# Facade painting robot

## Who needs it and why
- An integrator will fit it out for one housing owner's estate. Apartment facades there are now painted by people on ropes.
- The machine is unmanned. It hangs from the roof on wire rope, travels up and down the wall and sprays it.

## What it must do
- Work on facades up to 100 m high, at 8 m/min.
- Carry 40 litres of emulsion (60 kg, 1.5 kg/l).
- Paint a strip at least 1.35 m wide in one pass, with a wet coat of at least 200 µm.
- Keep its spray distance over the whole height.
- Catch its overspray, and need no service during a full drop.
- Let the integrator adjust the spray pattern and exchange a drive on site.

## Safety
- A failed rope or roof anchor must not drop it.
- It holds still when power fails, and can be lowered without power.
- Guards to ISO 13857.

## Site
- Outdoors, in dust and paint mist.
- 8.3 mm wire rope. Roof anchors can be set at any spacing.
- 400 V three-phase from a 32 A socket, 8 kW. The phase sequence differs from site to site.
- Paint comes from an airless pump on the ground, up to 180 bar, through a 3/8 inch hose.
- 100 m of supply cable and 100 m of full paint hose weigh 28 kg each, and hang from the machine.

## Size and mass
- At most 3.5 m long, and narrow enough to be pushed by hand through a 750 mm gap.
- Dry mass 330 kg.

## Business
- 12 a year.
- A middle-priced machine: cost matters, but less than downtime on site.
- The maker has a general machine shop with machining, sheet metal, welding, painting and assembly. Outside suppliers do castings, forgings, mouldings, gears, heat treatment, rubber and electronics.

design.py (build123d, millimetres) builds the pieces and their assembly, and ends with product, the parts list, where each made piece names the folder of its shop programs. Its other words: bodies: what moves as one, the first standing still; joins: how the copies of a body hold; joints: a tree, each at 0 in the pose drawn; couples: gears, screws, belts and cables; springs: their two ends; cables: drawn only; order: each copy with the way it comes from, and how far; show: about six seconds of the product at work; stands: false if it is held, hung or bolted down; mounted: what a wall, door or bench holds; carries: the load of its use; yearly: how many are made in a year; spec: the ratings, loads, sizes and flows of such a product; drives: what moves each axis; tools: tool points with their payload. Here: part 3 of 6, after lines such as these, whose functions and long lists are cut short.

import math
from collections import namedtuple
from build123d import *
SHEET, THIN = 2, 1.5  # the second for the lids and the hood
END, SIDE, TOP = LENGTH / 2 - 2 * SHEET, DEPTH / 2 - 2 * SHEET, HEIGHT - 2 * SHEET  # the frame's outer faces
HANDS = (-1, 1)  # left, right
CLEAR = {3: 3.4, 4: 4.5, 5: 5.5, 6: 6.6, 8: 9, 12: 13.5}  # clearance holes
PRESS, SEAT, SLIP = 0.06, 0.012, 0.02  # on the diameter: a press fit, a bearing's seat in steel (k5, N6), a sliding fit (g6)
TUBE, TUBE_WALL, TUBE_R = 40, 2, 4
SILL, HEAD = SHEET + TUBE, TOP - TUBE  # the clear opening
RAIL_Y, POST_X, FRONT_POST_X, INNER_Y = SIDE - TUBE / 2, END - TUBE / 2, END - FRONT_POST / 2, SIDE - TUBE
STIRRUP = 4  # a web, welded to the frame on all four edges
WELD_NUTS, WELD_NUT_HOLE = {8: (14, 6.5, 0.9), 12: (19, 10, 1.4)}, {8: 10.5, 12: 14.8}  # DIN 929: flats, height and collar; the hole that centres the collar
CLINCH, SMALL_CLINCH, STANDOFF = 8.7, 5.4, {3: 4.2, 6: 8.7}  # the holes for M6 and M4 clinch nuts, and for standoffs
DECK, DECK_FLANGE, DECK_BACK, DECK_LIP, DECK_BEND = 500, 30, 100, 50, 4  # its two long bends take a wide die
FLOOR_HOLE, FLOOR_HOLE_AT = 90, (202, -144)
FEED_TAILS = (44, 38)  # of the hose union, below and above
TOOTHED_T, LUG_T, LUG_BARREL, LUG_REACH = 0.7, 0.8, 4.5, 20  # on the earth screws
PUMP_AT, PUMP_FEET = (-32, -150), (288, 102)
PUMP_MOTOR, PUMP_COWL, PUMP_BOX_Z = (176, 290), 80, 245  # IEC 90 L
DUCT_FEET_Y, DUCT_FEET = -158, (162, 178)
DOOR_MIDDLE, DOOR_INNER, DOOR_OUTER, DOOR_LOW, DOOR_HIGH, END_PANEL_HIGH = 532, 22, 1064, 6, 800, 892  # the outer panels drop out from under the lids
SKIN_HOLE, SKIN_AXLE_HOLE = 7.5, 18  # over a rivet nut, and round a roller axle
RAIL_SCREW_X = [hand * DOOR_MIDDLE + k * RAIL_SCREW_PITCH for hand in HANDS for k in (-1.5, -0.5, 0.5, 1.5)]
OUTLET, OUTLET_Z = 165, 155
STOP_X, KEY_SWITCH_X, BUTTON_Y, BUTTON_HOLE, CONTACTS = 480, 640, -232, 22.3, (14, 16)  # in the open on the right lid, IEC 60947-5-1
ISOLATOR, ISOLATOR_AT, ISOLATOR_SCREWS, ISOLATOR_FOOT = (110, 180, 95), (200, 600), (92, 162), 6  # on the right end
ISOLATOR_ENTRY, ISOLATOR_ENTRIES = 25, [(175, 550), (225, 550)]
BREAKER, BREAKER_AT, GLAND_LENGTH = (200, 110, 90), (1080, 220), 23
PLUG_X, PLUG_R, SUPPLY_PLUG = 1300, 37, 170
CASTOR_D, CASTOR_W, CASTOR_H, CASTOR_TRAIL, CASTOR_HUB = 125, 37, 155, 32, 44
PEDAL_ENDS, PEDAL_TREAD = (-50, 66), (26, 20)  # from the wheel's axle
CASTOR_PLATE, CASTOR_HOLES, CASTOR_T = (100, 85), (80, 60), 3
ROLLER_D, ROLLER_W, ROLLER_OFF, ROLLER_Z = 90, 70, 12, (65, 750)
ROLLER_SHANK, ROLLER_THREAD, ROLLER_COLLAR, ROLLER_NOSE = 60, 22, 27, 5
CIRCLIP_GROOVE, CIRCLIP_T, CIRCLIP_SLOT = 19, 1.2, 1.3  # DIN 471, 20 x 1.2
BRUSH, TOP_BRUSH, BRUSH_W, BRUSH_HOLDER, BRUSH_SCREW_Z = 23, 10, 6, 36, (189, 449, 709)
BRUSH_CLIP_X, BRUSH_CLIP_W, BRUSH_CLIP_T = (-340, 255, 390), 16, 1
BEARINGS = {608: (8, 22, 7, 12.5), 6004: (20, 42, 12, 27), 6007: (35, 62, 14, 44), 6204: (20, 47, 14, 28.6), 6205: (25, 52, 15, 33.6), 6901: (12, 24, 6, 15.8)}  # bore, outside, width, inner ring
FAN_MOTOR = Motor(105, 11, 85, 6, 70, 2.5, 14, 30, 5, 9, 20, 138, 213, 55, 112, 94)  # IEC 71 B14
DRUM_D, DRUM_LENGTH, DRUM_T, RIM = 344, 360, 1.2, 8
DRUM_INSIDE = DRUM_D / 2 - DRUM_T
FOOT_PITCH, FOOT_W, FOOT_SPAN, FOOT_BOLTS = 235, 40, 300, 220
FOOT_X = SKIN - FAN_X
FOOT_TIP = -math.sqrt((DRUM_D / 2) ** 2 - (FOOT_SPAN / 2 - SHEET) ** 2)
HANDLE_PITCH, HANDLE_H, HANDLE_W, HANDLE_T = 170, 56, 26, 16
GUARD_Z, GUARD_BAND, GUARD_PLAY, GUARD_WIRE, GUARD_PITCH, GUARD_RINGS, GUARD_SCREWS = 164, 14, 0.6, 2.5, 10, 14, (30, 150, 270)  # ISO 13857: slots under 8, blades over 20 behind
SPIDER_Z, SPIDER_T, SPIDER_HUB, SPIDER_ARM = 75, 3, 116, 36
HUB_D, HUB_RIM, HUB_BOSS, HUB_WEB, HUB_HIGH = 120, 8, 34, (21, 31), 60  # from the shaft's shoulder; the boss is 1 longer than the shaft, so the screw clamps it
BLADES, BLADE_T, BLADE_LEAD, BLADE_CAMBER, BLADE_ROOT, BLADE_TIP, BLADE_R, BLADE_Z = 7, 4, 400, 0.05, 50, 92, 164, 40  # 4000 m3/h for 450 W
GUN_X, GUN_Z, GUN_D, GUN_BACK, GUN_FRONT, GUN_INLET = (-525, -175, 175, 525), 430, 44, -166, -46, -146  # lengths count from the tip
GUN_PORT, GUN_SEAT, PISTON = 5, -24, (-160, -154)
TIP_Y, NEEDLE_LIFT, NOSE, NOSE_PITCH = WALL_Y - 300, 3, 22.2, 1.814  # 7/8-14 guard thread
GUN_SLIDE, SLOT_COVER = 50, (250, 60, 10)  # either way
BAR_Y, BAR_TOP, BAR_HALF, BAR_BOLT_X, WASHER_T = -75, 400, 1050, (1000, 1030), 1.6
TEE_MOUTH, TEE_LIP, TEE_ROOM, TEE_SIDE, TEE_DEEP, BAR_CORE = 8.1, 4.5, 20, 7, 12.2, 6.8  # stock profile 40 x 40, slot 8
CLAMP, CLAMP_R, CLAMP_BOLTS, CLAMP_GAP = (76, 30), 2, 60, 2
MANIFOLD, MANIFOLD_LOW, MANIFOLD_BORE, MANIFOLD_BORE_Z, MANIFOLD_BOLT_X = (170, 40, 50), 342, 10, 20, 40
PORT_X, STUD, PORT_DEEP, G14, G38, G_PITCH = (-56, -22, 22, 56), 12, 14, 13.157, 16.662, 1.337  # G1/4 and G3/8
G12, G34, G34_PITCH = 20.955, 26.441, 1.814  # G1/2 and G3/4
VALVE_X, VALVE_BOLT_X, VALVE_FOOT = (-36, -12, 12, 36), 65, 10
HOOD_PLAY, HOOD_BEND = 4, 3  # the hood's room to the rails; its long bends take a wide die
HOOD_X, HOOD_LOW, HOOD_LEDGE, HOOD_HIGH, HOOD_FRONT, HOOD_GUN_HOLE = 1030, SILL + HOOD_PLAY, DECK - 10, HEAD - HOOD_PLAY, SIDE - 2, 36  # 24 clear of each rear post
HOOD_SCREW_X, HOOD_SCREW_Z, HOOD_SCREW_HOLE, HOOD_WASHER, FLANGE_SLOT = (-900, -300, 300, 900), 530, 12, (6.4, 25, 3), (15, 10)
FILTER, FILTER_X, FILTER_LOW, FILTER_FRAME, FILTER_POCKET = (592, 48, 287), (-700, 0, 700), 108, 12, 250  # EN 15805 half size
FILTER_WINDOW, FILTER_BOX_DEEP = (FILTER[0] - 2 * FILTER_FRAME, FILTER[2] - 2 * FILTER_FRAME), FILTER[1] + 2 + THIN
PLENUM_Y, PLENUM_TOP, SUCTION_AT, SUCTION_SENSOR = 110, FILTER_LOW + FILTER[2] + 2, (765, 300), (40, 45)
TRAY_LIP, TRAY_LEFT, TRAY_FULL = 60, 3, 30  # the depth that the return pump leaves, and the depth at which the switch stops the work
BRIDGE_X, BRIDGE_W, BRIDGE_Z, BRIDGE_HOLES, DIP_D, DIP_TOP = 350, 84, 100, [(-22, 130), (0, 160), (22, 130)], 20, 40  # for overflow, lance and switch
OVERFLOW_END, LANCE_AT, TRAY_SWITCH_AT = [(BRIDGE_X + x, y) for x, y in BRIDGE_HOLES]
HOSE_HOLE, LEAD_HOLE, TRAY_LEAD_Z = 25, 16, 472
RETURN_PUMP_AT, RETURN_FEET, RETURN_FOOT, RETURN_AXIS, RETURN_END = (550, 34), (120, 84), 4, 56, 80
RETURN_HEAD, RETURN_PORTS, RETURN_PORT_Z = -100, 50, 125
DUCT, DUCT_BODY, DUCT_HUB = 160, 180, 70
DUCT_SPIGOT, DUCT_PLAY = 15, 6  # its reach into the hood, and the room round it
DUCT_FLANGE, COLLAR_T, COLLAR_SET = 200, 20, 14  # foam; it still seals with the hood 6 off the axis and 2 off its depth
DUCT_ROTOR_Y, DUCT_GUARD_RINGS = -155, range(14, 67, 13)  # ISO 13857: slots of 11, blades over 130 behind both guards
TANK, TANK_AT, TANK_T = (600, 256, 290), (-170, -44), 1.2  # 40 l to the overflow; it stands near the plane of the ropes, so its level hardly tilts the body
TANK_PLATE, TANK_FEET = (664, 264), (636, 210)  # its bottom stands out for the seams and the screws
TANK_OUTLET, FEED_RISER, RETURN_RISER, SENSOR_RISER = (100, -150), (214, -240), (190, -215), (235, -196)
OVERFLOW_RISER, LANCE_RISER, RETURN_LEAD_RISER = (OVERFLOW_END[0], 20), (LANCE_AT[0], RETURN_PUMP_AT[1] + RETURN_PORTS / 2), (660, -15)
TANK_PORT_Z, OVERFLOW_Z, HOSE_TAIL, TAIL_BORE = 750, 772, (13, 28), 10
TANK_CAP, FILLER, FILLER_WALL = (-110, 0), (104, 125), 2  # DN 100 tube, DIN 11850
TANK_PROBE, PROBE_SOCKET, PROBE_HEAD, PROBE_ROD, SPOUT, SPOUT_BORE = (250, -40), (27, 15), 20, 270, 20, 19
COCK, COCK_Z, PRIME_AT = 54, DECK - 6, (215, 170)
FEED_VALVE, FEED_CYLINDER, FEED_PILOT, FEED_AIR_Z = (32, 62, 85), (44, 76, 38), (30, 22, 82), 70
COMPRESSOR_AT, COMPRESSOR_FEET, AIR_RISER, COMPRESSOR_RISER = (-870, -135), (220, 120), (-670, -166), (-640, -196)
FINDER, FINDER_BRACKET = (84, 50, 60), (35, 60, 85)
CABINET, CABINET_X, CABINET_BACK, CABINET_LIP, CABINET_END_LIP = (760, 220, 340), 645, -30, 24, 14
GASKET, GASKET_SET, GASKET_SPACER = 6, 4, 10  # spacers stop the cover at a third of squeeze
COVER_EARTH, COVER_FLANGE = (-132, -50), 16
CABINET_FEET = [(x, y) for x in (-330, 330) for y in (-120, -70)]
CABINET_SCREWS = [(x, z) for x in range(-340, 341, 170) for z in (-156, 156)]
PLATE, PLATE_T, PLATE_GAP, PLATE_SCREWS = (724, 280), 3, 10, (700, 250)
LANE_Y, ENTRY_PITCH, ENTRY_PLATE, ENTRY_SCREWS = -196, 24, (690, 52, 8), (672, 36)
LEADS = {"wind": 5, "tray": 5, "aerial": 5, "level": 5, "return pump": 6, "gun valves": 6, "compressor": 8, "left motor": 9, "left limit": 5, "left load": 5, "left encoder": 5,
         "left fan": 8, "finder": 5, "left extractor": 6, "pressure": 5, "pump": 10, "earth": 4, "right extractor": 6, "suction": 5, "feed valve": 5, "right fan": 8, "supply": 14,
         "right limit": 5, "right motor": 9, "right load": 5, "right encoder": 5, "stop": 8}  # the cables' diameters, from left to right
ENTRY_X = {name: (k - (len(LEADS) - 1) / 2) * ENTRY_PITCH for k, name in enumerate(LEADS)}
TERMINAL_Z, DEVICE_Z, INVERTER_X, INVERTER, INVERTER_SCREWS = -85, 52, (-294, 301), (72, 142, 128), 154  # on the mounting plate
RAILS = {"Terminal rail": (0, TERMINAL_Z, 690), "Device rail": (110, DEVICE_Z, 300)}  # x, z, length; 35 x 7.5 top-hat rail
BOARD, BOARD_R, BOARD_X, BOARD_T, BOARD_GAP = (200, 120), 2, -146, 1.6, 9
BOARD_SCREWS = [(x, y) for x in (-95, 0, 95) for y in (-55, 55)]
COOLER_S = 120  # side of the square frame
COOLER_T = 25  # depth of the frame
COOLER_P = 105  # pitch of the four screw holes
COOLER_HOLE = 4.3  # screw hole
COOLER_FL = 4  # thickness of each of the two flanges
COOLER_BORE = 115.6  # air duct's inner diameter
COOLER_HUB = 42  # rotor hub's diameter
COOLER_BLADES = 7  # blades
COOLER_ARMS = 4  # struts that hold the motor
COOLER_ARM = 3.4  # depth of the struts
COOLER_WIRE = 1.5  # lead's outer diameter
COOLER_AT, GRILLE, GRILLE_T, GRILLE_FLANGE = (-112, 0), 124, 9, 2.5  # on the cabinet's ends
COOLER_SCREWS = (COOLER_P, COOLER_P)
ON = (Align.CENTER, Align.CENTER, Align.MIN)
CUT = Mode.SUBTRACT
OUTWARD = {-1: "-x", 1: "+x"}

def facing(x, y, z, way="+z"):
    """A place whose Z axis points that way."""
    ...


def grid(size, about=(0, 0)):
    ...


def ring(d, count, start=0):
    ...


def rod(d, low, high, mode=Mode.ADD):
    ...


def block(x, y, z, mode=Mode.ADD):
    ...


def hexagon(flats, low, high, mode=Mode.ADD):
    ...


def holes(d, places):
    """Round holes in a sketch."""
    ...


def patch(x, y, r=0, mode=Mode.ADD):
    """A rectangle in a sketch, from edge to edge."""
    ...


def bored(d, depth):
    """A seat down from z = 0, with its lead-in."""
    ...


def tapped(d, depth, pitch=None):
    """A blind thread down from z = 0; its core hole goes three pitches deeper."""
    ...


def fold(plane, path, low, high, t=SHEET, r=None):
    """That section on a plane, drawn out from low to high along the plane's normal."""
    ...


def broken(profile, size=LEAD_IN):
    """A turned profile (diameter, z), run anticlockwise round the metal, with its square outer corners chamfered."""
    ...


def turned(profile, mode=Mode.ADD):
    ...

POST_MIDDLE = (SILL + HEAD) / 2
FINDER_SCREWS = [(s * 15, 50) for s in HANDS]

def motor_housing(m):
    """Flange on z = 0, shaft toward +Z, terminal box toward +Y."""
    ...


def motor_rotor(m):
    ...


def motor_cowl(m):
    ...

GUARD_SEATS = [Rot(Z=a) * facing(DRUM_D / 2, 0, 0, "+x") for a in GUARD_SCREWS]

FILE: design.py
def make_fan_foot():
    with BuildPart() as foot:
        fold(Plane.XY, [(FOOT_TIP, FOOT_SPAN / 2), (FOOT_X, FOOT_SPAN / 2), (FOOT_X, -FOOT_SPAN / 2), (FOOT_TIP, -FOOT_SPAN / 2)], -FOOT_W / 2, FOOT_W / 2)
        with Locations(*[facing(FOOT_X, s * FOOT_BOLTS / 2, 0, "-x") for s in HANDS]):
            Hole(WELD_NUT_HOLE[8] / 2, SHEET)
    return foot.part


def make_foot_web():
    with BuildPart() as web:
        with BuildSketch():
            patch((FOOT_X + SHEET, FOOT_TIP - 8), (SHEET - FOOT_SPAN / 2, FOOT_SPAN / 2 - SHEET), SHEET)
            Circle(DRUM_D / 2, mode=CUT)
        extrude(amount=SHEET / 2, both=True)
    return web.part


def make_motor_spider():
    with BuildPart() as spider:
        with BuildSketch() as outline:
            Circle(SPIDER_HUB / 2)
            with PolarLocations(0, 2, 45, 180):
                Rectangle(DRUM_D, SPIDER_ARM)
            Circle(DRUM_INSIDE, mode=Mode.INTERSECT)
            fillet([v for v in outline.vertices() if Vector(v).length < SPIDER_HUB], 10)
            holes(FAN_MOTOR.spigot + 0.5, [(0, 0)])
            holes(CLEAR[6], ring(FAN_MOTOR.bolts, 4, 45))
        extrude(amount=SPIDER_T)
    return spider.part


def make_impeller_hub():
    with BuildPart() as hub:
        turned(broken([(FAN_MOTOR.shaft, 0), (HUB_BOSS, 0), (HUB_BOSS, HUB_WEB[0]), (HUB_D, HUB_WEB[0]), (HUB_D, HUB_HIGH),
                       (HUB_D - 2 * HUB_RIM, HUB_HIGH), (HUB_D - 2 * HUB_RIM, HUB_WEB[1]), (FAN_MOTOR.shaft, HUB_WEB[1])]))
        block((0, FAN_MOTOR.key_top + 0.3), (-FAN_MOTOR.key / 2, FAN_MOTOR.key / 2), (0, HUB_WEB[1]), CUT)
    return hub.part


def make_impeller_blade():
    """Cambered, and twisted from 47 degrees at the root to 21 at the tip, so it meets the air at 5 to 8 degrees all along."""
    root, tip = HUB_D / 2 - 8, BLADE_R + 1
    with BuildPart() as blade:
        for share in (0, 0.25, 0.55, 1):
            r, chord = root + share * (tip - root), BLADE_ROOT + share * (BLADE_TIP - BLADE_ROOT)
            with BuildSketch(Plane((r, 0, 0), (0, 2 * math.pi * r, BLADE_LEAD), (1, 0, 0))):
                with BuildLine():
                    for side in HANDS:
                        ThreePointArc((-chord / 2, 0), (0, BLADE_CAMBER * chord + side * BLADE_T / 2), (chord / 2, 0))
                make_face()
        loft()
        rod(2 * BLADE_R, -HUB_HIGH, HUB_HIGH, Mode.INTERSECT)
        rod(HUB_D, -HUB_HIGH, HUB_HIGH, CUT)
    return blade.part


def make_fan_motor():
    return motor_housing(FAN_MOTOR)


def make_fan_rotor():
    return motor_rotor(FAN_MOTOR)


def make_fan_cowl():
    return motor_cowl(FAN_MOTOR)


def make_fan_guard():
    with BuildPart() as guard:
        rod(2 * DRUM_INSIDE - GUARD_PLAY, -GUARD_BAND / 2, GUARD_BAND / 2)
        rod(2 * DRUM_INSIDE - GUARD_PLAY - 3, -GUARD_BAND / 2, GUARD_BAND / 2, CUT)
        with Locations(*GUARD_SEATS):
            rod(9, -DRUM_T - 6, -DRUM_T - 1)
            rod(5, -DRUM_T - 6, 0, CUT)
        with BuildSketch(Plane.XY.offset(-GUARD_WIRE)):  # flat spokes
            Circle(22)
            with PolarLocations(0, 3, 0, 180):
                Rectangle(2 * DRUM_INSIDE - 2, 4)
        extrude(amount=2 * GUARD_WIRE)
        with BuildSketch(Plane.XZ):  # wire rings
            with Locations(*[(DRUM_INSIDE - k * GUARD_PITCH, 0) for k in range(1, GUARD_RINGS + 1)]):
                Circle(GUARD_WIRE / 2)
        revolve(axis=Axis.Z)
    return guard.part


def make_fan_handle():
    half = HANDLE_PITCH / 2 + HANDLE_T / 2 + 4
    with BuildPart() as handle:
        with BuildSketch(Plane.XZ) as bow:
            patch((-half, half), (0, HANDLE_H))
            fillet(bow.vertices().group_by(Axis.Y)[-1], 32)
            patch((HANDLE_T + 8 - half, half - HANDLE_T - 8), (-HANDLE_H, HANDLE_H - HANDLE_T), 16, CUT)
        extrude(amount=HANDLE_W / 2, both=True)
        fillet([e for e in handle.edges().filter_by(Plane.XZ) if e.center().Z > 1 and abs(e.center().Y) > 1], 5)
        with Locations(*[(s * HANDLE_PITCH / 2, 0) for s in HANDS]):
            rod(CLEAR[6], 0, HANDLE_H, CUT)
            rod(11, 12, HANDLE_H, CUT)
    return handle.part


# ---------------------------------------------------------------- Wheels

ROLLER_END = ROLLER_OFF + ROLLER_W
ROLLER_AXLE_PROFILE = broken([(0, -ROLLER_SHANK), (12, -ROLLER_SHANK), (12, 0), (ROLLER_COLLAR, 0), (ROLLER_COLLAR, ROLLER_OFF), (20, ROLLER_OFF),
                              (20, ROLLER_END + ROLLER_NOSE), (0, ROLLER_END + ROLLER_NOSE)], 1)
TOMMY = 5


def make_roller_axle():
    with BuildPart() as axle:
        turned(ROLLER_AXLE_PROFILE)
        turned([(CIRCLIP_GROOVE, ROLLER_END), (22, ROLLER_END), (22, ROLLER_END + CIRCLIP_SLOT), (CIRCLIP_GROOVE, ROLLER_END + CIRCLIP_SLOT)], CUT)
        with Locations(facing(0, 0, ROLLER_OFF / 2, "+x")):
            Cylinder(TOMMY / 2, 2 * ROLLER_COLLAR, mode=CUT)  # a bar in it holds the axle while the nut is tightened
    return axle.part


def make_wall_roller():
    _, seat, wide, _ = BEARINGS[6204]
    with BuildPart() as roller:
        rod(ROLLER_D, 0, ROLLER_W)
        fillet(roller.edges().filter_by(GeomType.CIRCLE), 6)
        rod(seat - 7, 0, ROLLER_W, CUT)
        rod(seat - PRESS, 0, wide, CUT)
        rod(seat - PRESS, ROLLER_W - wide, ROLLER_W, CUT)
    return roller.part


def make_circlip():
    with BuildPart() as clip:
        with BuildSketch():
            Circle(CIRCLIP_GROOVE / 2 + 2.6)
            patch((-6, 6), (-13.5, -8))
            Circle(CIRCLIP_GROOVE / 2, mode=CUT)
            patch((-1.8, 1.8), (-15, 0), mode=CUT)
            holes(2, [(-3.9, -11.2), (3.9, -11.2)])
        extrude(amount=CIRCLIP_T)
    return clip.part


CASTOR_AXLE = facing(-CASTOR_TRAIL, 0, CASTOR_D / 2 - CASTOR_H, "-y")


def make_castor_plate():
    with BuildPart() as plate:
        with BuildSketch():
            RectangleRounded(*CASTOR_PLATE, 7)
            holes(CLEAR[8], grid(CASTOR_HOLES))
        extrude(amount=-CASTOR_T)
        turned([(0, -20), (16, -20), (16, -17.2), (12, -17.2), (12, -8), (58, -8), (46, -CASTOR_T), (0, -CASTOR_T)])  # ball race and king pin
    return plate.part


def make_castor_fork():
    leg = CASTOR_HUB / 2 + CASTOR_T
    with BuildPart() as fork:
        fold(Plane.YZ, [(leg, -CASTOR_H), (leg, -14), (-leg, -14), (-leg, -CASTOR_H)], -CASTOR_D, CASTOR_D, CASTOR_T)
        with BuildSketch(Plane.XZ):
            Polygon((32, -10), (-29, -10), (-CASTOR_TRAIL - 14, -92), (-CASTOR_TRAIL - 8, -105), (8 - CASTOR_TRAIL, -105), (32, -26), align=None)
        extrude(amount=leg, both=True, mode=Mode.INTERSECT)
        turned([(0, -14), (64, -14), (58, -8.2), (0, -8.2)])
        rod(12.2, -20, 0, CUT)
        with Locations(CASTOR_AXLE):
            rod(10, -leg - 8, leg + 20)
            hexagon(16, -leg - 7, -leg)
            hexagon(16, leg + 9, leg + 17)
            rod(34, leg, leg + 3)
            block(PEDAL_ENDS, (-2, 14), (leg + 3, leg + 6))  # rocker pedal of the side brake
            for s, end in zip(HANDS, PEDAL_ENDS):
                block((end - s * PEDAL_TREAD[0], end), (11, 14), (leg + 3, leg + PEDAL_TREAD[1]))
    return fork.part


def make_castor_wheel():
    with BuildPart() as wheel:
        rod(CASTOR_D, -CASTOR_W / 2, CASTOR_W / 2)
        fillet(wheel.edges().filter_by(GeomType.CIRCLE), 6)
        for low in (-CASTOR_W / 2, CASTOR_W / 2 - 10):
            rod(0.7 * CASTOR_D, low, low + 10, CUT)
        rod(24, 0.2 - CASTOR_HUB / 2, CASTOR_HUB / 2 - 0.2)
        rod(10.2, -CASTOR_HUB, CASTOR_HUB, CUT)
    return wheel.part


def brush(length, screws, high=BRUSH):
    """Strip brush in its holder, along X; the bristles stand up along Z at the -Y edge."""
    with BuildPart() as strip:
        block((-length / 2, length / 2), (-BRUSH_HOLDER / 2, BRUSH_HOLDER / 2), (0, SHEET))
        block((-length / 2, length / 2), (-BRUSH_HOLDER / 2, BRUSH_W - BRUSH_HOLDER / 2), (0, high))
        with Locations(*[(x, 0, SHEET) for x in screws]):
            Hole(SKIN_HOLE / 2)
    return strip.part


def make_long_brush():
    """Three clips back its bristles from below."""
    edge = -BRUSH_HOLDER / 2
    with BuildPart() as strip:
        add(brush(2 * END, RAIL_SCREW_X))
        with Locations(*[(-x, 0) for x in BRUSH_CLIP_X]):
            block((-BRUSH_CLIP_W / 2, BRUSH_CLIP_W / 2), (edge - BRUSH_CLIP_T, edge), (0, BRUSH))
            block((-BRUSH_CLIP_W / 2, BRUSH_CLIP_W / 2), (edge - 4 * BRUSH_CLIP_T, edge), (0, BRUSH_CLIP_T))
    return strip.part


def make_top_brush():
    """Short, as it passes over the wet paint."""
    return brush(2 * END, RAIL_SCREW_X, TOP_BRUSH)


def make_side_brush():
    return brush(HEAD - SILL, [z - POST_MIDDLE for z in BRUSH_SCREW_Z], BRUSH - SHEET)


# ---------------------------------------------------------------- Spray side


HOOD_BACK = [(DECK_BACK, HOOD_HIGH), (DECK_BACK, HOOD_LEDGE), (0, HOOD_LEDGE), (0, HOOD_LOW)]


def make_hood():
    """Above the guns it steps toward the wall, to make room for the tank. Its wide holes take up what it and the frame differ."""
    with BuildPart() as hood:
        fold(Plane.YZ, [(HOOD_FRONT, HOOD_HIGH), *HOOD_BACK], -HOOD_X, HOOD_X, THIN, HOOD_BEND)
        with BuildSketch(Plane.XZ):
            for d, places in ((DUCT + 2 * DUCT_PLAY, [(hand * DOOR_MIDDLE, OUTLET_Z) for hand in HANDS]), (HOOD_SCREW_HOLE, [(x, HOOD_SCREW_Z) for x in HOOD_SCREW_X]),
                              (16.5, [SUCTION_AT]), (LEAD_HOLE, [(TRAY_SWITCH_AT[0], TRAY_LEAD_Z)])):
                with Locations(*places):
                    Circle(d / 2)
            with Locations(*[(x, GUN_Z) for x in GUN_X]):
                SlotCenterToCenter(2 * GUN_SLIDE, HOOD_GUN_HOLE)
        extrude(amount=-DECK_BACK - SHEET, mode=CUT)
        with Locations((*OVERFLOW_RISER, HOOD_LEDGE), (*LANCE_RISER, HOOD_LEDGE)):
            Hole(HOSE_HOLE / 2, SHEET)
    return hood.part


def make_hood_side():
    with BuildPart() as side:
        with BuildSketch(Plane.YZ) as outline:
            Polygon(*HOOD_BACK, (SIDE, HOOD_LOW), (SIDE, HOOD_HIGH), align=None)
            fillet(outline.vertices().filter_by_position(Axis.X, 0, DECK_BACK).filter_by_position(Axis.Y, HOOD_LEDGE, HOOD_HIGH), HOOD_BEND + THIN)
        extrude(amount=THIN / 2, both=True)
    return side.part


def make_hood_flange():
    """It lies on a rear post under the side brush; its slots take up what the two weldments differ."""
    with BuildPart() as flange:
        with BuildSketch():
            patch((HOOD_LOW - POST_MIDDLE, HOOD_HIGH - POST_MIDDLE), (-BRUSH_HOLDER / 2, POST_X - HOOD_X))
            with Locations(*[(z - POST_MIDDLE, 0) for z in BRUSH_SCREW_Z]):
                SlotOverall(*FLANGE_SLOT, rotation=90, mode=CUT)
        extrude(amount=SHEET)
    return flange.part


def make_slot_cover():
    """It rides on a gun's nose, and closes the slot in the hood."""
    with BuildPart() as pad:
        with BuildSketch():
            RectangleRounded(*SLOT_COVER[:2], 10)
            holes(NOSE - 1, [(0, 0)])
        extrude(amount=-SLOT_COVER[2])
    return pad.part


def make_plenum():
    """It walls off the hood's foot from side to side, so both extractors draw through all three filters."""
    with BuildPart() as plenum:
        fold(Plane.YZ, [(PLENUM_Y, HOOD_LOW + THIN), (PLENUM_Y, PLENUM_TOP), (THIN, PLENUM_TOP)], -HOOD_X, HOOD_X, THIN)
        with BuildSketch(Plane.XZ.offset(-PLENUM_Y)):
            with Locations(*[(x, FILTER_LOW + FILTER[2] / 2) for x in FILTER_X]):
                RectangleRounded(*FILTER_WINDOW, 8)
        extrude(amount=THIN, mode=CUT)
    return plenum.part


def make_filter_box():
    """A pocket on the plenum; the cassette drops into it, and the suction seats it."""
    half, deep = FILTER[0] / 2 + 1 + THIN, FILTER_BOX_DEEP
    with BuildPart() as box:
        fold(Plane.XY, [(half, 0), (half, deep), (-half, deep), (-half, 0)], THIN, FILTER_POCKET, THIN)
        fold(Plane.YZ, [(0, -THIN), (deep, -THIN), (deep, FILTER_FRAME)], 2 * THIN - half, half - 2 * THIN, THIN)
        with BuildSketch(Plane.XZ.offset(-deep)):
            with Locations((0, FILTER[2] / 2)):
                RectangleRounded(*FILTER_WINDOW, 8)
        extrude(amount=THIN, mode=CUT)
    return box.part


def make_filter_cassette():
    """The three have 0.45 m2 of open face: 0.7 m/s at 1100 m3/h, and 8 kg of paint against the 4.5 kg of a 100 m drop. They are changed at the ground."""
    wide, deep, high = FILTER
    with BuildPart() as cassette:
        block((-wide / 2, wide / 2), (0, deep), (0, high))
        for face, count in ((0, 22), (deep, 23)):
            with Locations((0, face, high / 2)), GridLocations(24, 0, count, 1):
                Box(8, 1.5 * deep, FILTER_WINDOW[1], mode=CUT)  # pleats
    return cassette.part


def make_drain_tray():
    """The hood's floor, seam-welded to its back, sides and plenum, so all that runs down them ends in it. It holds 23 l level and 6 l at 3 degrees of roll; the return pump keeps it near empty."""
    with BuildPart() as tray:
        fold(Plane.YZ, [(THIN, 0), (HOOD_FRONT, 0), (HOOD_FRONT, TRAY_LIP)], -HOOD_X, HOOD_X, THIN)
    return tray.part


def make_tray_bridge():
    """It ties the tray's lip to the plenum, and holds the overflow hose, the suction lance and the level switch."""
    with BuildPart() as bridge:
        with BuildSketch():
            patch((-BRIDGE_W / 2, BRIDGE_W / 2), (PLENUM_Y, HOOD_FRONT - THIN))
            holes(HOSE_HOLE, BRIDGE_HOLES)
        extrude(amount=-THIN)
    return bridge.part


def dip_tube(depth):
    """It is pushed into a grommet of the bridge up to its collar, and ends that far over the tray's floor."""
    low = HOOD_LOW + THIN + depth - BRIDGE_Z
    turned([(0, low), (DIP_D - 4, low), (DIP_D, low + 2), (DIP_D, 2), (DIP_D + 6, 2), (DIP_D + 6, 8), (16, 8), (16, DIP_TOP), (0, DIP_TOP)])


def make_suction_lance():
    with BuildPart() as lance:
        dip_tube(TRAY_LEFT)
        rod(12, -BRIDGE_Z, DIP_TOP, CUT)
    return lance.part


def make_tray_switch():
    with BuildPart() as switch:
        dip_tube(TRAY_FULL)
    return switch.part


def make_return_pump():
    """It may run dry, and lifts 2 l/min from the tray to the tank; the run-off is 0.95 at most."""
    with BuildPart() as pump:
        with BuildSketch():
            RectangleRounded(RETURN_FEET[0] + 30, RETURN_FEET[1] + 18, 6)
            holes(CLEAR[6], grid(RETURN_FEET))
        extrude(amount=RETURN_FOOT)
        block((RETURN_HEAD + 22, -30), (-32, 32), (RETURN_FOOT, RETURN_AXIS + 32))  # gearbox
        with Locations(facing(0, 0, RETURN_AXIS, "+x")):
            rod(60, -30, RETURN_END)  # motor
            rod(96, RETURN_HEAD - 22, RETURN_HEAD + 22)  # hose and rollers
        with Locations(*[(RETURN_HEAD, s * RETURN_PORTS / 2) for s in HANDS]):
            rod(16, RETURN_AXIS, RETURN_PORT_Z)
    return pump.part


def make_suction_sensor():
    """It reads the plenum's vacuum: too much is a blinded filter, too little a stopped extractor."""
    d, length = SUCTION_SENSOR
    with BuildPart() as sensor:
        turned([(0, 0), (4, 0), (4, -12), (16, -12), (16, 0), (d, 0), (d, length - 12), (14, length - 10), (12, length), (0, length)])
    return sensor.part


def make_duct_collar():
    """A self-adhesive foam ring round a hole of the hood; an extractor's flange squeezes it by 30 %."""
    with BuildPart() as collar:
        with BuildSketch():
            Circle(DUCT_FLANGE / 2 + DUCT_PLAY)
            holes(DUCT + 2 * DUCT_PLAY, [(0, 0)])
        extrude(amount=COLLAR_T)
    return collar.part


CLAMP_BOLT_X = [x + s * CLAMP_BOLTS / 2 for x in GUN_X for s in HANDS]


def bar_section():
    face, floor = TUBE / 2, TEE_ROOM / 2 - (TEE_DEEP - TEE_SIDE)
    flank = [(floor, face - TEE_DEEP), (TEE_ROOM / 2, face - TEE_SIDE), (TEE_ROOM / 2, face - TEE_LIP), (TEE_MOUTH / 2, face - TEE_LIP), (TEE_MOUTH / 2, face)]
    with BuildSketch() as section:
        RectangleRounded(TUBE, TUBE, TUBE_R)
        with PolarLocations(0, 4):
            Polygon(*flank, *[(-x, y) for x, y in flank[::-1]], align=None, mode=CUT)
        Circle(BAR_CORE / 2, mode=CUT)
    return section.sketch


def make_gun_bar():
    """The guns slide along its slots to set their spacing."""
    with BuildPart() as bar:
        extrude(bar_section(), BAR_HALF, both=True)
    return bar.part


def make_slot_nut():
    """Its shoulders bear under the lips at z = 0."""
    flank = [(4.35, -6.4), (6.75, -4), (6.75, 0), (3.9, 0), (3.9, 1.2)]
    with BuildPart() as nut:
        with BuildSketch(Plane.YZ.offset(-8)):
            Polygon(*flank, *[(-y, z) for y, z in flank[::-1]], align=None)
        extrude(amount=22)
        with Locations((11.5, 0, -5.9)):
            Sphere(1.75)  # sprung ball
        rod(6, -8, 2, CUT)
    return nut.part


CLAMP_H = GUN_Z - BAR_TOP


def make_gun_clamp():
    """Its two bolts hold it on the bar, and the one across the slit draws it shut."""
    with BuildPart() as clamp:
        with BuildSketch():
            RectangleRounded(CLAMP[0], 2 * CLAMP_H, CLAMP_R)
            patch((0, CLAMP[0]), (-CLAMP_GAP / 2, CLAMP_GAP / 2), mode=CUT)
        extrude(amount=CLAMP[1] / 2, both=True)
        with Locations((0, 0, CLAMP[1] / 2)):
            bored(GUN_D, CLAMP[1])
        with Locations(*[facing(s * CLAMP_BOLTS / 2, CLAMP_H, 0, "+y") for s in HANDS]):
            Hole(CLEAR[6] / 2)
    return clamp.part


def make_spray_gun():
    """It sprays along +Z, from the tip at z = 0; its Y points down."""
    with BuildPart() as gun:
        turned(broken([(0, GUN_BACK), (GUN_D - SLIP, GUN_BACK), (GUN_D - SLIP, GUN_FRONT), (NOSE, GUN_FRONT), (NOSE, -17), (0, -17)], 1.5))
        with Locations(facing(0, 0, GUN_INLET, "+y")):  # paint inlet
            hexagon(17, 18, 32)
            rod(G14, 32, 45)
            rod(GUN_PORT, 0, 45, CUT)
        with Locations((0, -13, GUN_BACK)):  # pilot air
            rod(11, -12, 0)
        rod(32, PISTON[0] - NEEDLE_LIFT, PISTON[1], CUT)  # air cylinder
        rod(5.1, GUN_BACK, GUN_SEAT, CUT)
        rod(10, GUN_INLET - GUN_PORT / 2 - 0.5, GUN_SEAT, CUT)  # paint way
        rod(2, GUN_SEAT, -17, CUT)  # carbide seat
    return gun.part


def make_gun_needle():
    with BuildPart() as needle:
        rod(5, GUN_BACK - 4, GUN_SEAT)
        rod(31.9, *PISTON)
    return needle.part


def make_nozzle():
    """Carbide tip in its guard: 0.95 l/min of 1.5 kg/l paint at 140 bar, in a fan along X that is 500 wide at the wall. At 8 m/min, with a quarter lost, the coat is 250 um wet.
    Three quarters of the loss strike the hood and run into the tray; the rest reaches the filters as mist."""
    with BuildPart() as nozzle:
        hexagon(27, -28, -11)
        rod(22, -11, 3)
        with Locations(facing(0, 0, -4, "-y")):
            rod(9, -14, 24)
            block((-3, 3), (-6, 16), (24, 36))
        with BuildSketch(Plane.YZ):
            Polygon((-9, 0), (9, 0), (17, 36), (13, 36), (5, 3), (-5, 3), (-13, 36), (-17, 36), align=None)
        extrude(amount=8, both=True)
        rod(NOSE, -28, -17, CUT)
        rod(2, -17, 0, CUT)
        rod(7, 0, 4, CUT)
    return nozzle.part


MANIFOLD_PORTS = [facing(x, 0, 0, "-z") for x in PORT_X]
MANIFOLD_ENDS = [facing(s * MANIFOLD[0] / 2, 0, MANIFOLD_BORE_Z, OUTWARD[s]) for s in HANDS]

MANIFOLD_BOLT_Z = BAR_TOP - TUBE / 2 - MANIFOLD_LOW


def make_manifold():
    with BuildPart() as manifold:
        Box(*MANIFOLD, align=ON)
        with Locations(MANIFOLD_ENDS[0]):
            rod(MANIFOLD_BORE, -MANIFOLD[0], 0, CUT)
        for thread, place in zip((G14, G38), MANIFOLD_ENDS):
            with Locations(place):
                tapped(thread, PORT_DEEP, G_PITCH)
        with Locations(*MANIFOLD_PORTS):
            tapped(G14, PORT_DEEP, G_PITCH)
        with Locations(*[facing(s * MANIFOLD_BOLT_X, 0, MANIFOLD_BOLT_Z, "+y") for s in HANDS]):
            Cylinder(CLEAR[6] / 2, 2 * MANIFOLD[1], mode=CUT)
    return manifold.part


def nipple(thread, flats):
    with BuildPart() as fitting:
        rod(thread, -STUD, 22)
        hexagon(flats, 0, 8)
        rod(thread / 2, -STUD, 22, CUT)
    return fitting.part


def make_pressure_sensor():
    with BuildPart() as sensor:
        rod(G14, -STUD, 0)
        hexagon(22, 0, 10)
        rod(21, 10, 55)
    return sensor.part


def make_valve_island():
    with BuildPart() as island:
        block((-75, 75), (-20, 20), (0, VALVE_FOOT))
        block((-55, 55), (-20, 20), (0, 34))
        with Locations(*[(x, 0, 34) for x in VALVE_X]):
            Box(20, 36, 26, align=ON)  # coils
        with Locations(*[facing(x, -20, 20, "-y") for x in VALVE_X], *[facing(s * 55, 0, 24, OUTWARD[s]) for s in HANDS]):
            rod(11, 0, 4)
        with Locations(*[(s * VALVE_BOLT_X, 0) for s in HANDS]):
            rod(CLEAR[6], 0, VALVE_FOOT, CUT)
    return island.part


def rubber_feet(size, height):
    with Locations(*grid(size)):
        rod(30, 0, height)
        rod(6, 0, 12, CUT)


def make_paint_pump():
    """Diaphragm airless pump: 19 kg of motor, 15 of oil bath and head, and 6 of base, valves and filter."""
    on = lambda x, y: (x - PUMP_AT[0], y - PUMP_AT[1])
    body, length = PUMP_MOTOR
    with BuildPart() as pump:
        rubber_feet(PUMP_FEET, 20)
        block((-165, 165), (-70, 70), (20, 26))
        block((-150, 10), (-45, 45), (26, 50))
        with Locations(facing(30, 0, 120, "-x")):
            rod(body - 16, 0, length)  # motor
            rod(body, length - PUMP_COWL, length)
            with PolarLocations(body / 2 - 7, 20, 9):
                Box(12, 3, length, align=ON)
        block((-135, -45), (-62, 20), (165, PUMP_BOX_Z))  # terminal box
        block((30, 160), (-62, 62), (26, 170))  # oil bath and piston
        with Locations(on(*TANK_OUTLET)):
            rod(90, 170, 205)  # diaphragm head
            hexagon(32, 205, 228)
        with Locations(facing(160, on(*FLOOR_HOLE_AT)[1], 150, "+x")):
            rod(24, 0, 60)
        with Locations(on(*FLOOR_HOLE_AT)):
            rod(56, 45, 200)  # filter
            hexagon(24, 200, 222)
            hexagon(19, 28, 45)
        with Locations(facing(*on(PRIME_AT[0], PUMP_AT[1]), PRIME_AT[1] - SHEET, "-y")):
            rod(30, 0, 90)  # priming and relief valve
            hexagon(40, 90, 112)  # its knob stands behind a slot of the outer panel
    return pump.part


def make_compressor():
    with BuildPart() as compressor:
        rubber_feet(COMPRESSOR_FEET, 20)
        block((-130, 130), (-78, 78), (20, 24))
        with Locations(facing(0, 0, 80, "+x")):
            rod(120, -150, 150)  # receiver
        block((-70, 70), (-35, 35), (130, 150))
        with Locations(facing(0, 0, 195, "+x")):
            rod(100, -115, 115)  # motor
        with Locations((-85, 0), (85, 0)):
            rod(60, 195, 275)
        block((-120, 120), (-36, 36), (275, 290))  # heads
        block((115, 150), (-70, -20), (160, 215))  # pressure switch
        with Locations(facing(150, AIR_RISER[1] - COMPRESSOR_AT[1], 80, "+x")):
            hexagon(17, 0, 14)
        with Locations(facing(0, 0, 80, "+x")):
            rod(114, -146, 146, CUT)
    return compressor.part


TANK_FEED, TANK_RETURN, TANK_RUN_OFF, TANK_OVERFLOW = -61, 0, 35, OVERFLOW_RISER[1] - TANK_AT[1]
TANK_PORTS = [facing(TANK[0] / 2, y, z - DECK, "+x") for y, z in ((TANK_FEED, TANK_PORT_Z), (TANK_RETURN, TANK_PORT_Z), (TANK_RUN_OFF, TANK_PORT_Z), (TANK_OVERFLOW, OVERFLOW_Z))]
TANK_SPOUT = (TANK_OUTLET[0] - TANK_AT[0], TANK_OUTLET[1] - TANK_AT[1])


def make_paint_tank():
    """Top and both ends in one sheet; two sides and the bottom close it, TIG welded from outside."""
    half, wide, high = TANK[0] / 2, TANK[1] / 2 - TANK_T, TANK[2]
    with BuildPart() as shell:
        fold(Plane.XZ, [(half, TANK_T), (half, high), (-half, high), (-half, TANK_T)], -wide, wide, TANK_T)
        for d, places in ((FILLER[0] - 2 * FILLER_WALL, [(*TANK_CAP, high)]), (SPOUT_BORE, [(*TANK_PROBE, high)]), (TAIL_BORE, TANK_PORTS)):
            with Locations(*places):
                Hole(d / 2, TANK_T)
    return shell.part


def make_tank_side():
    with BuildPart() as side:
        with BuildSketch(Plane.XZ) as outline:
            patch((-TANK[0] / 2, TANK[0] / 2), (TANK_T, TANK[2]))
            fillet(outline.vertices().group_by(Axis.Y)[-1], 2 * TANK_T)
        extrude(amount=TANK_T / 2, both=True)
    return side.part


def make_tank_bottom():
    """It lies flat on the deck, with its outlet over the pump."""
    with BuildPart() as bottom:
        with BuildSketch():
            RectangleRounded(*TANK_PLATE, 10)
            holes(CLEAR[6], grid(TANK_FEET))
            holes(SPOUT_BORE, [TANK_SPOUT])
        extrude(amount=TANK_T)
    return bottom.part


def make_filler_neck():
    """It stands through the lid, so the tank is flushed from outside."""
    return sleeve(FILLER[0] - 2 * FILLER_WALL, *FILLER)


def make_filler_cap():
    d = FILLER[0]
    with BuildPart() as cap:
        turned([(d + 1, -14), (d + 6, -14), (d + 6, 1), (d + 2, 3), (3, 3), (3, 0), (d - 0.5, 0), (d - 0.5, -12)])  # vented in the middle
    return cap.part


def make_hose_tail():
    d, length = HOSE_TAIL
    with BuildPart() as tail:
        turned([(TAIL_BORE, 0), (d, 0), *[(d + barb, z) for z in range(length - 18, length, 6) for barb in (0, 1)], (d - 1, length), (TAIL_BORE, length)])
    return tail.part


def make_level_probe():
    with BuildPart() as probe:
        rod(8, -PROBE_ROD, 0)
        rod(G12, -PORT_DEEP, 0)
        hexagon(27, 0, 8)
        rod(24, 8, PROBE_HEAD)
    return probe.part


def make_tank_cock():
    with BuildPart() as cock:
        hexagon(32, -COCK, 0)
        with Locations(facing(0, 0, -COCK / 2, "-y")):
            rod(14, 0, 26)
            block((-5, 5), (-22, 22), (26, 34))  # wing handle
        rod(G34, -15, 0, CUT)
        rod(19, -COCK, 0, CUT)
    return cock.part


def make_feed_valve():
    """Pilot air opens it; its spring shuts the feed whenever current or air fails."""
    (side, body, tail), (cylinder, reach, cylinder_z), (long, wide, top) = FEED_VALVE, FEED_CYLINDER, FEED_PILOT
    with BuildPart() as valve:
        Box(side, side, body, align=ON)
        rod(16, body, tail)
        with Locations(facing(0, 0, cylinder_z, "+x")):
            rod(cylinder, side / 2, reach)
        block((reach - long, reach), (-wide / 2, wide / 2), (cylinder_z, top))  # pilot valve
        with Locations(facing(reach, 0, FEED_AIR_Z, "+x")):
            rod(11, 0, 4)
        rod(G38, 0, STUD + 1, CUT)
        rod(10, 0, tail, CUT)
    return valve.part


def make_duct_fan():
    """About its axis, which is Z; Y is up."""
    foot = SHEET - OUTLET_Z
    with BuildPart() as fan:
        with BuildSketch(Plane.XZ.offset(-foot)):
            with Locations((0, -DUCT_FEET_Y)):
                RectangleRounded(DUCT_FEET[0] + 24, DUCT_FEET[1] + 24, 10)
            holes(6, grid(DUCT_FEET, (0, -DUCT_FEET_Y)))
        extrude(amount=-8)
        for z in (100, 216):
            block((-55, 55), (foot, -60), (z - 3, z + 3))
        block((-40, 40), (60, 118), (165, 230))  # terminal box
        rod(DUCT, -DUCT_SPIGOT, SIDE - 1)
        rod(DUCT_FLANGE, COLLAR_SET, COLLAR_SET + 10)
        rod(DUCT_BODY, 60, 240)
        rod(DUCT - 4, -DUCT_SPIGOT, SIDE, CUT)
        with Locations((0, 0, 210)), PolarLocations(0, 2, 45, 180):
            Box(DUCT - 3, 2, 50)  # guide vanes, which carry the motor
        rod(DUCT_HUB, 0, SIDE, CUT)
        with Locations((0, 0, SIDE - 3), (0, 0, 2 - DUCT_SPIGOT)):  # finger guards
            with PolarLocations(0, 2, 45, 180):
                Box(DUCT - 3, 3, 2)
            for r in DUCT_GUARD_RINGS:
                turned([(2 * r - 2, -1), (2 * r + 2, -1), (2 * r + 2, 1), (2 * r - 2, 1)])
    return fan.part


def make_duct_motor():
    """It stands between the rotor and the outlet's guard."""
    with BuildPart() as motor:
        rod(DUCT_HUB, 20.2 - DUCT_ROTOR_Y, SIDE - 10)
        fillet(motor.edges().group_by(Axis.Z)[-1], 20)
        rod(10.1, 0, 70 - DUCT_ROTOR_Y, CUT)
    return motor.part


def make_duct_rotor():
    with BuildPart() as rotor:
        with Locations((0, 0, -DUCT_ROTOR_Y)):
            rod(DUCT_HUB, -36, 20)
            rod(10, 0, 69.8)
        fillet(rotor.edges().group_by(Axis.Z)[0], 20)
        with Locations(*[Rot(Z=k * 72) * Pos(52, 0, -DUCT_ROTOR_Y) * Rot(X=35) for k in range(5)]):
            Box(44, 42, 2)
    return rotor.part


def make_range_finder():
    with BuildPart() as finder:
        block((0, FINDER[0]), (-FINDER[1] / 2, FINDER[1] / 2), (20, 20 + FINDER[2]))
        with Locations((24, 0), (60, 0)):
            rod(26, 8, 20)  # lenses
        with Locations(*[facing(0, y, z, "-x") for y, z in FINDER_SCREWS]):
            rod(4, -10, 0, CUT)
    return finder.part


# ---------------------------------------------------------------- Cabinet and electrics


def make_cabinet_shell():
    half, deep, high = CABINET[0] / 2 - SHEET, CABINET[1], CABINET[2] / 2
    with BuildPart() as shell:
        fold(Plane.YZ, [(-deep, CABINET_LIP - high), (-deep, -high), (0, -high), (0, high), (-deep, high), (-deep, high - CABINET_LIP)], -half, half)
        with BuildSketch(Plane.XY.offset(-high)):
            with Locations((0, LANE_Y - CABINET_BACK)):
                RectangleRounded(ENTRY_SCREWS[0] - 16, 22, 4)
                with Locations(*grid(ENTRY_SCREWS)):
                    Circle(CLEAR[4] / 2)
            with Locations(*[(x, y - CABINET_BACK) for x, y in CABINET_FEET]):
                Circle(CLINCH / 2)
        extrude(amount=SHEET, mode=CUT)
        with Locations(*[facing(x, 0, z, "+y") for x, z in grid(PLATE_SCREWS)], *[facing(x, -deep, z, "-y") for x, z in CABINET_SCREWS]):
            Hole(CLINCH / 2, SHEET)
    return shell.part


def make_cabinet_end():
    """Its lip lies flush with the shell's, so the gasket has a seat all round."""
    deep, half = CABINET[1], CABINET[2] / 2 - CABINET_LIP - 0.5
    with BuildPart() as end:
        with BuildSketch(Plane.YZ):
            patch((-deep, 0), (-CABINET[2] / 2, CABINET[2] / 2), 2 * SHEET)
            patch((-deep, 3 * SHEET - deep), (-half - SHEET, half + SHEET), mode=CUT)  # bend relief, welded shut
            holes(COOLER_BORE, [COOLER_AT])  # air comes in at the left end and leaves at the right
            holes(CLEAR[4], grid(COOLER_SCREWS, COOLER_AT))
        extrude(amount=SHEET / 2, both=True)
        fold(Plane.XY, [(-SHEET / 2, 4 * SHEET - deep), (-SHEET / 2, -deep), (CABINET_END_LIP - SHEET / 2, -deep)], -half, half)
    return end.part


def make_cooler_frame():
    with BuildPart() as frame:
        with BuildSketch(Plane.XY, Plane.XY.offset(COOLER_T - COOLER_FL)):
            RectangleRounded(COOLER_S, COOLER_S, (COOLER_S - COOLER_P) * 0.42)
        extrude(amount=COOLER_FL)
        with Locations((0, 0, COOLER_T / 2)):
            Cylinder(COOLER_S / 2 - 0.2, COOLER_T)
            Cylinder(COOLER_BORE / 2, COOLER_T, mode=Mode.SUBTRACT)
        with Locations((0, 0, COOLER_ARM / 2)):
            Cylinder(COOLER_HUB / 2, COOLER_ARM)  # motor's base, with the circuit board inside
        reach = (COOLER_BORE + 1 - COOLER_HUB) / 2 + 1
        for k in range(COOLER_ARMS):
            with Locations(Location((0, 0, 0), (0, 0, 360 / COOLER_ARMS * k - 90)) * Location((COOLER_HUB / 2 - 1 + reach / 2, 0, COOLER_ARM / 2))):
                Box(reach, 2 * COOLER_WIRE + 1.4, COOLER_ARM)
        with Locations(*[(x, y, COOLER_T / 2) for x in (-COOLER_P / 2, COOLER_P / 2) for y in (-COOLER_P / 2, COOLER_P / 2)]):
            Cylinder(COOLER_HOLE / 2, COOLER_T, mode=Mode.SUBTRACT)
        with Locations((0, -COOLER_HUB / 2 + 1 - COOLER_S / 2, COOLER_WIRE / 2)):
            Box(2 * COOLER_WIRE + 0.1, COOLER_S, COOLER_WIRE + 0.1, mode=Mode.SUBTRACT)  # the leads' channel, out through the flange
    return frame.part


def make_cooler_rotor():
    low, high = COOLER_ARM + 0.4, COOLER_T - 0.5
    tall, tip = high - low - 0.8, COOLER_BORE / 2 - 0.012 * COOLER_S - 0.1
    with BuildPart() as blade:
        for r, lean in ((COOLER_HUB / 2 - 0.6, 48), (tip + 2, 28)):
            c, s = math.cos(math.radians(lean)), math.sin(math.radians(lean))
            half = tall / s / 2 * 0.94
            with BuildSketch(Plane((r, 0, (low + high) / 2), (0, c, s), (1, 0, 0))):
                with BuildLine():
                    ThreePointArc((-half, 0), (0, half * 0.14 + 0.5 + COOLER_S / 150), (half, 0))
                    ThreePointArc((half, 0), (0, half * 0.14), (-half, 0))
                make_face()
        loft()
        with Locations((0, 0, (low + high) / 2)):
            Cylinder(tip, high - low, mode=Mode.INTERSECT)
    with BuildPart() as rotor:
        with Locations((0, 0, (low + high) / 2)):
            Cylinder(COOLER_HUB / 2, high - low)
        fillet(rotor.edges().group_by(Axis.Z)[-1], COOLER_HUB * 0.04)
        for k in range(COOLER_BLADES):
            add(blade.part.rotate(Axis.Z, 360 / COOLER_BLADES * k))
    return rotor.part


def make_cooler_leads():
    start, end = -COOLER_HUB / 2 + 0.9, -COOLER_S / 2 - 12  # the first 12 mm of about 300
    with BuildPart() as leads:
        with Locations(*[Location((x, (start + end) / 2, COOLER_WIRE / 2), (90, 0, 0)) for x in (-COOLER_WIRE / 2, COOLER_WIRE / 2)]):
            Cylinder(COOLER_WIRE / 2 - 0.02, start - end)
    return leads.part


def make_cooler_grille():
    with BuildPart() as grille:
        with BuildSketch():
            RectangleRounded(GRILLE, GRILLE, 6)
            holes(CLEAR[4], grid(COOLER_SCREWS))
        extrude(amount=GRILLE_FLANGE)
        rod(COOLER_BORE + 4, 0, GRILLE_T)
        rod(COOLER_BORE, 0, GRILLE_T, CUT)
        with BuildSketch(Plane.XY.offset(GRILLE_T - 2)):
            with GridLocations(0, 13, 1, 8):
                Rectangle(GRILLE, 2)
            Circle(COOLER_BORE / 2 + 1, mode=Mode.INTERSECT)
        extrude(amount=2)
    return grille.part


def make_cabinet_gasket():
    with BuildPart() as gasket:
        with BuildSketch():
            RectangleRounded(CABINET[0], CABINET[2] - 8, 3)
            RectangleRounded(CABINET[0] - 24, CABINET[2] - 2 * CABINET_LIP, 3, mode=CUT)
            holes(GASKET_SPACER + 0.5, CABINET_SCREWS)
        extrude(amount=GASKET)
    return gasket.part


def make_cabinet_cover():
    """All four edges are flanged to keep the gasket squeezed; the top one laps over the shell, and the bottom one turns out above the deck."""
    half, low, high = CABINET[0] / 2 + 2 * SHEET, SHEET - CABINET[2] / 2, CABINET[2] / 2 + 2 * SHEET
    with BuildPart() as cover:
        fold(Plane.XZ, [(half, -COVER_FLANGE), (half, SHEET), (-half, SHEET), (-half, -COVER_FLANGE)], 2 * SHEET - high, -low - 2 * SHEET)
        fold(Plane.YZ, [(high, -COVER_FLANGE), (high, SHEET), (low + SHEET, SHEET), (low + SHEET, SHEET + COVER_FLANGE)], -CABINET[0] / 2, CABINET[0] / 2)
        with Locations(*[(x, y, SHEET) for x, y in [*CABINET_SCREWS, COVER_EARTH]]):
            Hole(CLEAR[6] / 2)
    return cover.part


INVERTER_SEATS = [(x, DEVICE_Z + s * INVERTER_SCREWS / 2) for x in INVERTER_X for s in HANDS]
RAIL_SEATS = [(x + s * (length / 2 - 12), z) for x, z, length in RAILS.values() for s in (-1, 0, 1)]
BOARD_SEATS = [(BOARD_X + x, DEVICE_Z + y) for x, y in BOARD_SCREWS]


def make_mounting_plate():
    with BuildPart() as plate:
        with BuildSketch():
            RectangleRounded(*PLATE, 4)
            holes(CLEAR[6], grid(PLATE_SCREWS))
            holes(SMALL_CLINCH, INVERTER_SEATS + RAIL_SEATS)
            holes(STANDOFF[3], BOARD_SEATS)
        extrude(amount=-PLATE_T)
    return plate.part


def make_control_board():
    with BuildPart() as board:
        with BuildSketch():
            RectangleRounded(*BOARD, BOARD_R)
            holes(3.2, BOARD_SCREWS)
        extrude(amount=BOARD_T)
    return board.part


def make_cable_entry():
    with BuildPart() as entry:
        with BuildSketch():
            RectangleRounded(*ENTRY_PLATE[:2], 5)
            holes(4, grid(ENTRY_SCREWS))
            for name, d in LEADS.items():
                holes(d + 0.4, [(ENTRY_X[name], 0)])
        extrude(amount=ENTRY_PLATE[2])
    return entry.part


def din_rail(length):
    with BuildPart() as rail:
        with BuildSketch(Plane.YZ):
            Polygon((-13.5, 0), (13.5, 0), (13.5, 6.5), (17.5, 6.5), (17.5, 7.5), (12.5, 7.5), (12.5, 1), (-12.5, 1), (-12.5, 7.5), (-17.5, 7.5), (-17.5, 6.5), (-13.5, 6.5), align=None)
        extrude(amount=length / 2, both=True)
        with Locations(*[(s * (length / 2 - 12), 0, 1) for s in (-1, 0, 1)]):
            Hole(CLEAR[4] / 2)
    return rail.part


def rail_device(wide, high, deep):
    """Its back clips over the 35 mm rail."""
    with BuildPart() as device:
        block((-wide / 2, wide / 2), (-high / 2, high / 2), (3, deep - 16))
        block((-wide / 2, wide / 2), (-22.5, 22.5), (3, deep))
        block((-wide, wide), (-16.8, 16.8), (3, 6.5), CUT)
        block((-wide, wide), (-17.5, 17.5), (6.5, 7.5), CUT)
    return device.part


def make_inverter():
    wide, high, deep = INVERTER
    with BuildPart() as inverter:
        block((-wide / 2, wide / 2), (-high / 2, high / 2), (0, deep))
        block((-12, 12), (-INVERTER_SCREWS / 2 - 6, INVERTER_SCREWS / 2 + 6), (0, 3))
        with Locations((0, 0, 22)), GridLocations(9, 0, 7, 1):
            Box(5, high, 34, mode=CUT)  # heat sink
        block((-22, 22), (10, 55), (deep, deep + 3))  # keypad
        with Locations(*[(0, s * INVERTER_SCREWS / 2) for s in HANDS]):
            rod(CLEAR[4], 0, 3, CUT)
    return inverter.part


def make_isolator():
    """A plain switch that can't trip; its handle locks the robot off for service."""
    wide, high, deep = ISOLATOR
    with BuildPart() as box:
        Box(*ISOLATOR, align=ON)
        fillet(box.edges().filter_by(Axis.Z), 8)
        rod(64, deep, deep + 4)
        block((-8, 8), (-28, 28), (deep, deep + 24))
        block((18 - wide / 2, wide / 2 - 18), (18 - high / 2, high / 2 - 18), (4, deep - 4), CUT)
        with Locations(*grid(ISOLATOR_SCREWS)):
            rod(CLEAR[4], 0, ISOLATOR_FOOT, CUT)
            rod(10, ISOLATOR_FOOT, deep, CUT)
        with Locations(*[(y - ISOLATOR_AT[0], z - ISOLATOR_AT[1]) for y, z in ISOLATOR_ENTRIES]):  # sealing sleeves
            rod(ISOLATOR_ENTRY - 1, -SHEET - STIRRUP, 0)
            rod(LEADS["supply"] + 1, -SHEET - STIRRUP, 4, CUT)
    return box.part


BREAKER_GLANDS = [facing(s * BREAKER[0] / 2, 0, PLUG_R, OUTWARD[s]) for s in HANDS]


def make_main_breaker():
    """It lies at the foot of the supply cable, so it guards all of it and is reset from the ground."""
    with BuildPart() as box:
        Box(*BREAKER, align=ON)
        fillet(box.edges().filter_by(Axis.Z), 10)
        offset(amount=-SHEET, mode=CUT)
        block((-50, 50), (-25, 25), (BREAKER[2], BREAKER[2] + SHEET))  # flap over its toggle and test button
        with Locations(*BREAKER_GLANDS):
            hexagon(29, 0, 6)
            rod(27, 6, GLAND_LENGTH)
            rod(LEADS["supply"], -SHEET, GLAND_LENGTH, CUT)
    return box.part


def panel_switch(head):
    """Contacts, thread and bezel, and a head of that profile."""
    turned([(0, -14), (22, -14), (22, 0), (29.5, 0), (29.5, 11), *head])
    with Locations((0, 0, -44)):
        Box(*CONTACTS, 30, align=ON)


def make_stop_button():
    with BuildPart() as button:
        panel_switch([(20, 11), (20, 20), (40, 20), (40, 33), (28, 39), (0, 39)])
    return button.part


def make_key_switch():
    """While its key is held over, the hoists pay out a slack rope."""
    with BuildPart() as switch:
        panel_switch([(22, 11), (20, 22), (0, 22)])
        block((-1, 1), (-4, 4), (4, 22), CUT)  # keyway
    return switch.part


def make_aerial():
    with BuildPart() as aerial:
        turned([(0, -12), (16, -12), (16, 0), (28, 0), (24, 18), (12, 40), (9, 215), (0, 217)])
    return aerial.part


def make_wind_sensor():
    with BuildPart() as sensor:
        turned([(0, -12), (16, -12), (16, 0), (36, 0), (36, 40), (80, 60), (80, 80), (0, 80)])
        with Locations(*ring(64, 4, 45)):
            rod(6, 80, 100)
        turned([(0, 100), (80, 100), (80, 108), (40, 116), (0, 116)])
    return sensor.part


def make_supply_plug():  # IEC 60309, 32 A
    with BuildPart() as plug:
        turned([(59, 0), (63, 0), (63, 46), (2 * PLUG_R, 46), (2 * PLUG_R, 54), (66, 54), (56, 140), (32, SUPPLY_PLUG), (15, SUPPLY_PLUG), (15, SUPPLY_PLUG - 3), (29, SUPPLY_PLUG - 3),
                (51, 139), (60, 49), (0, 49), (0, 46), (59, 46)])
        with Locations(*ring(30, 5)):
            rod(6, 4, 47)
    return plug.part


def make_hose_coupling():
    with BuildPart() as coupling:
        turned([(12, 0), (34, 0), (34, 35), (24, 35), (24, 70), (12, 70)])
    return coupling.part


def gland(thread, cable, reach=8):
    with BuildPart() as fitting:
        rod(thread, -reach, 0)
        hexagon(thread + 4, 0, 6)
        turned([(0, 6), (thread + 2, 6), (thread + 2, 18), (cable + 5, GLAND_LENGTH), (0, GLAND_LENGTH)])
        rod(cable + 0.4, -reach, GLAND_LENGTH, CUT)
    return fitting.part


def make_supply_gland():
    """Its mesh sleeve grips the sheath, whose aramid braid carries the hanging cable."""
    with BuildPart() as fitting:
        add(gland(25, 14, 10))
        rod(17, GLAND_LENGTH, 90)
        rod(14.4, 0, 90, CUT)
    return fitting.part


def make_feed_union():
    """It carries the hanging hose."""
    with BuildPart() as union:
        hexagon(27, 0, 8)
        rod(22, -14, 0)
        rod(16, -FEED_TAILS[0], 0)
        rod(G38, 0, FEED_TAILS[1])
        rod(10, -FEED_TAILS[0], FEED_TAILS[1], CUT)
    return union.part


def make_earth_lug():
    with BuildPart() as lug:
        with BuildSketch():
            Circle(6)
            patch((-2.5, 2.5), (0, 12))
            holes(6.4, [(0, 0)])
        extrude(amount=LUG_T)
        with Locations(facing(0, 0, LUG_BARREL / 2, "+y")):
            rod(LUG_BARREL, 10, LUG_REACH)
    return lug.part
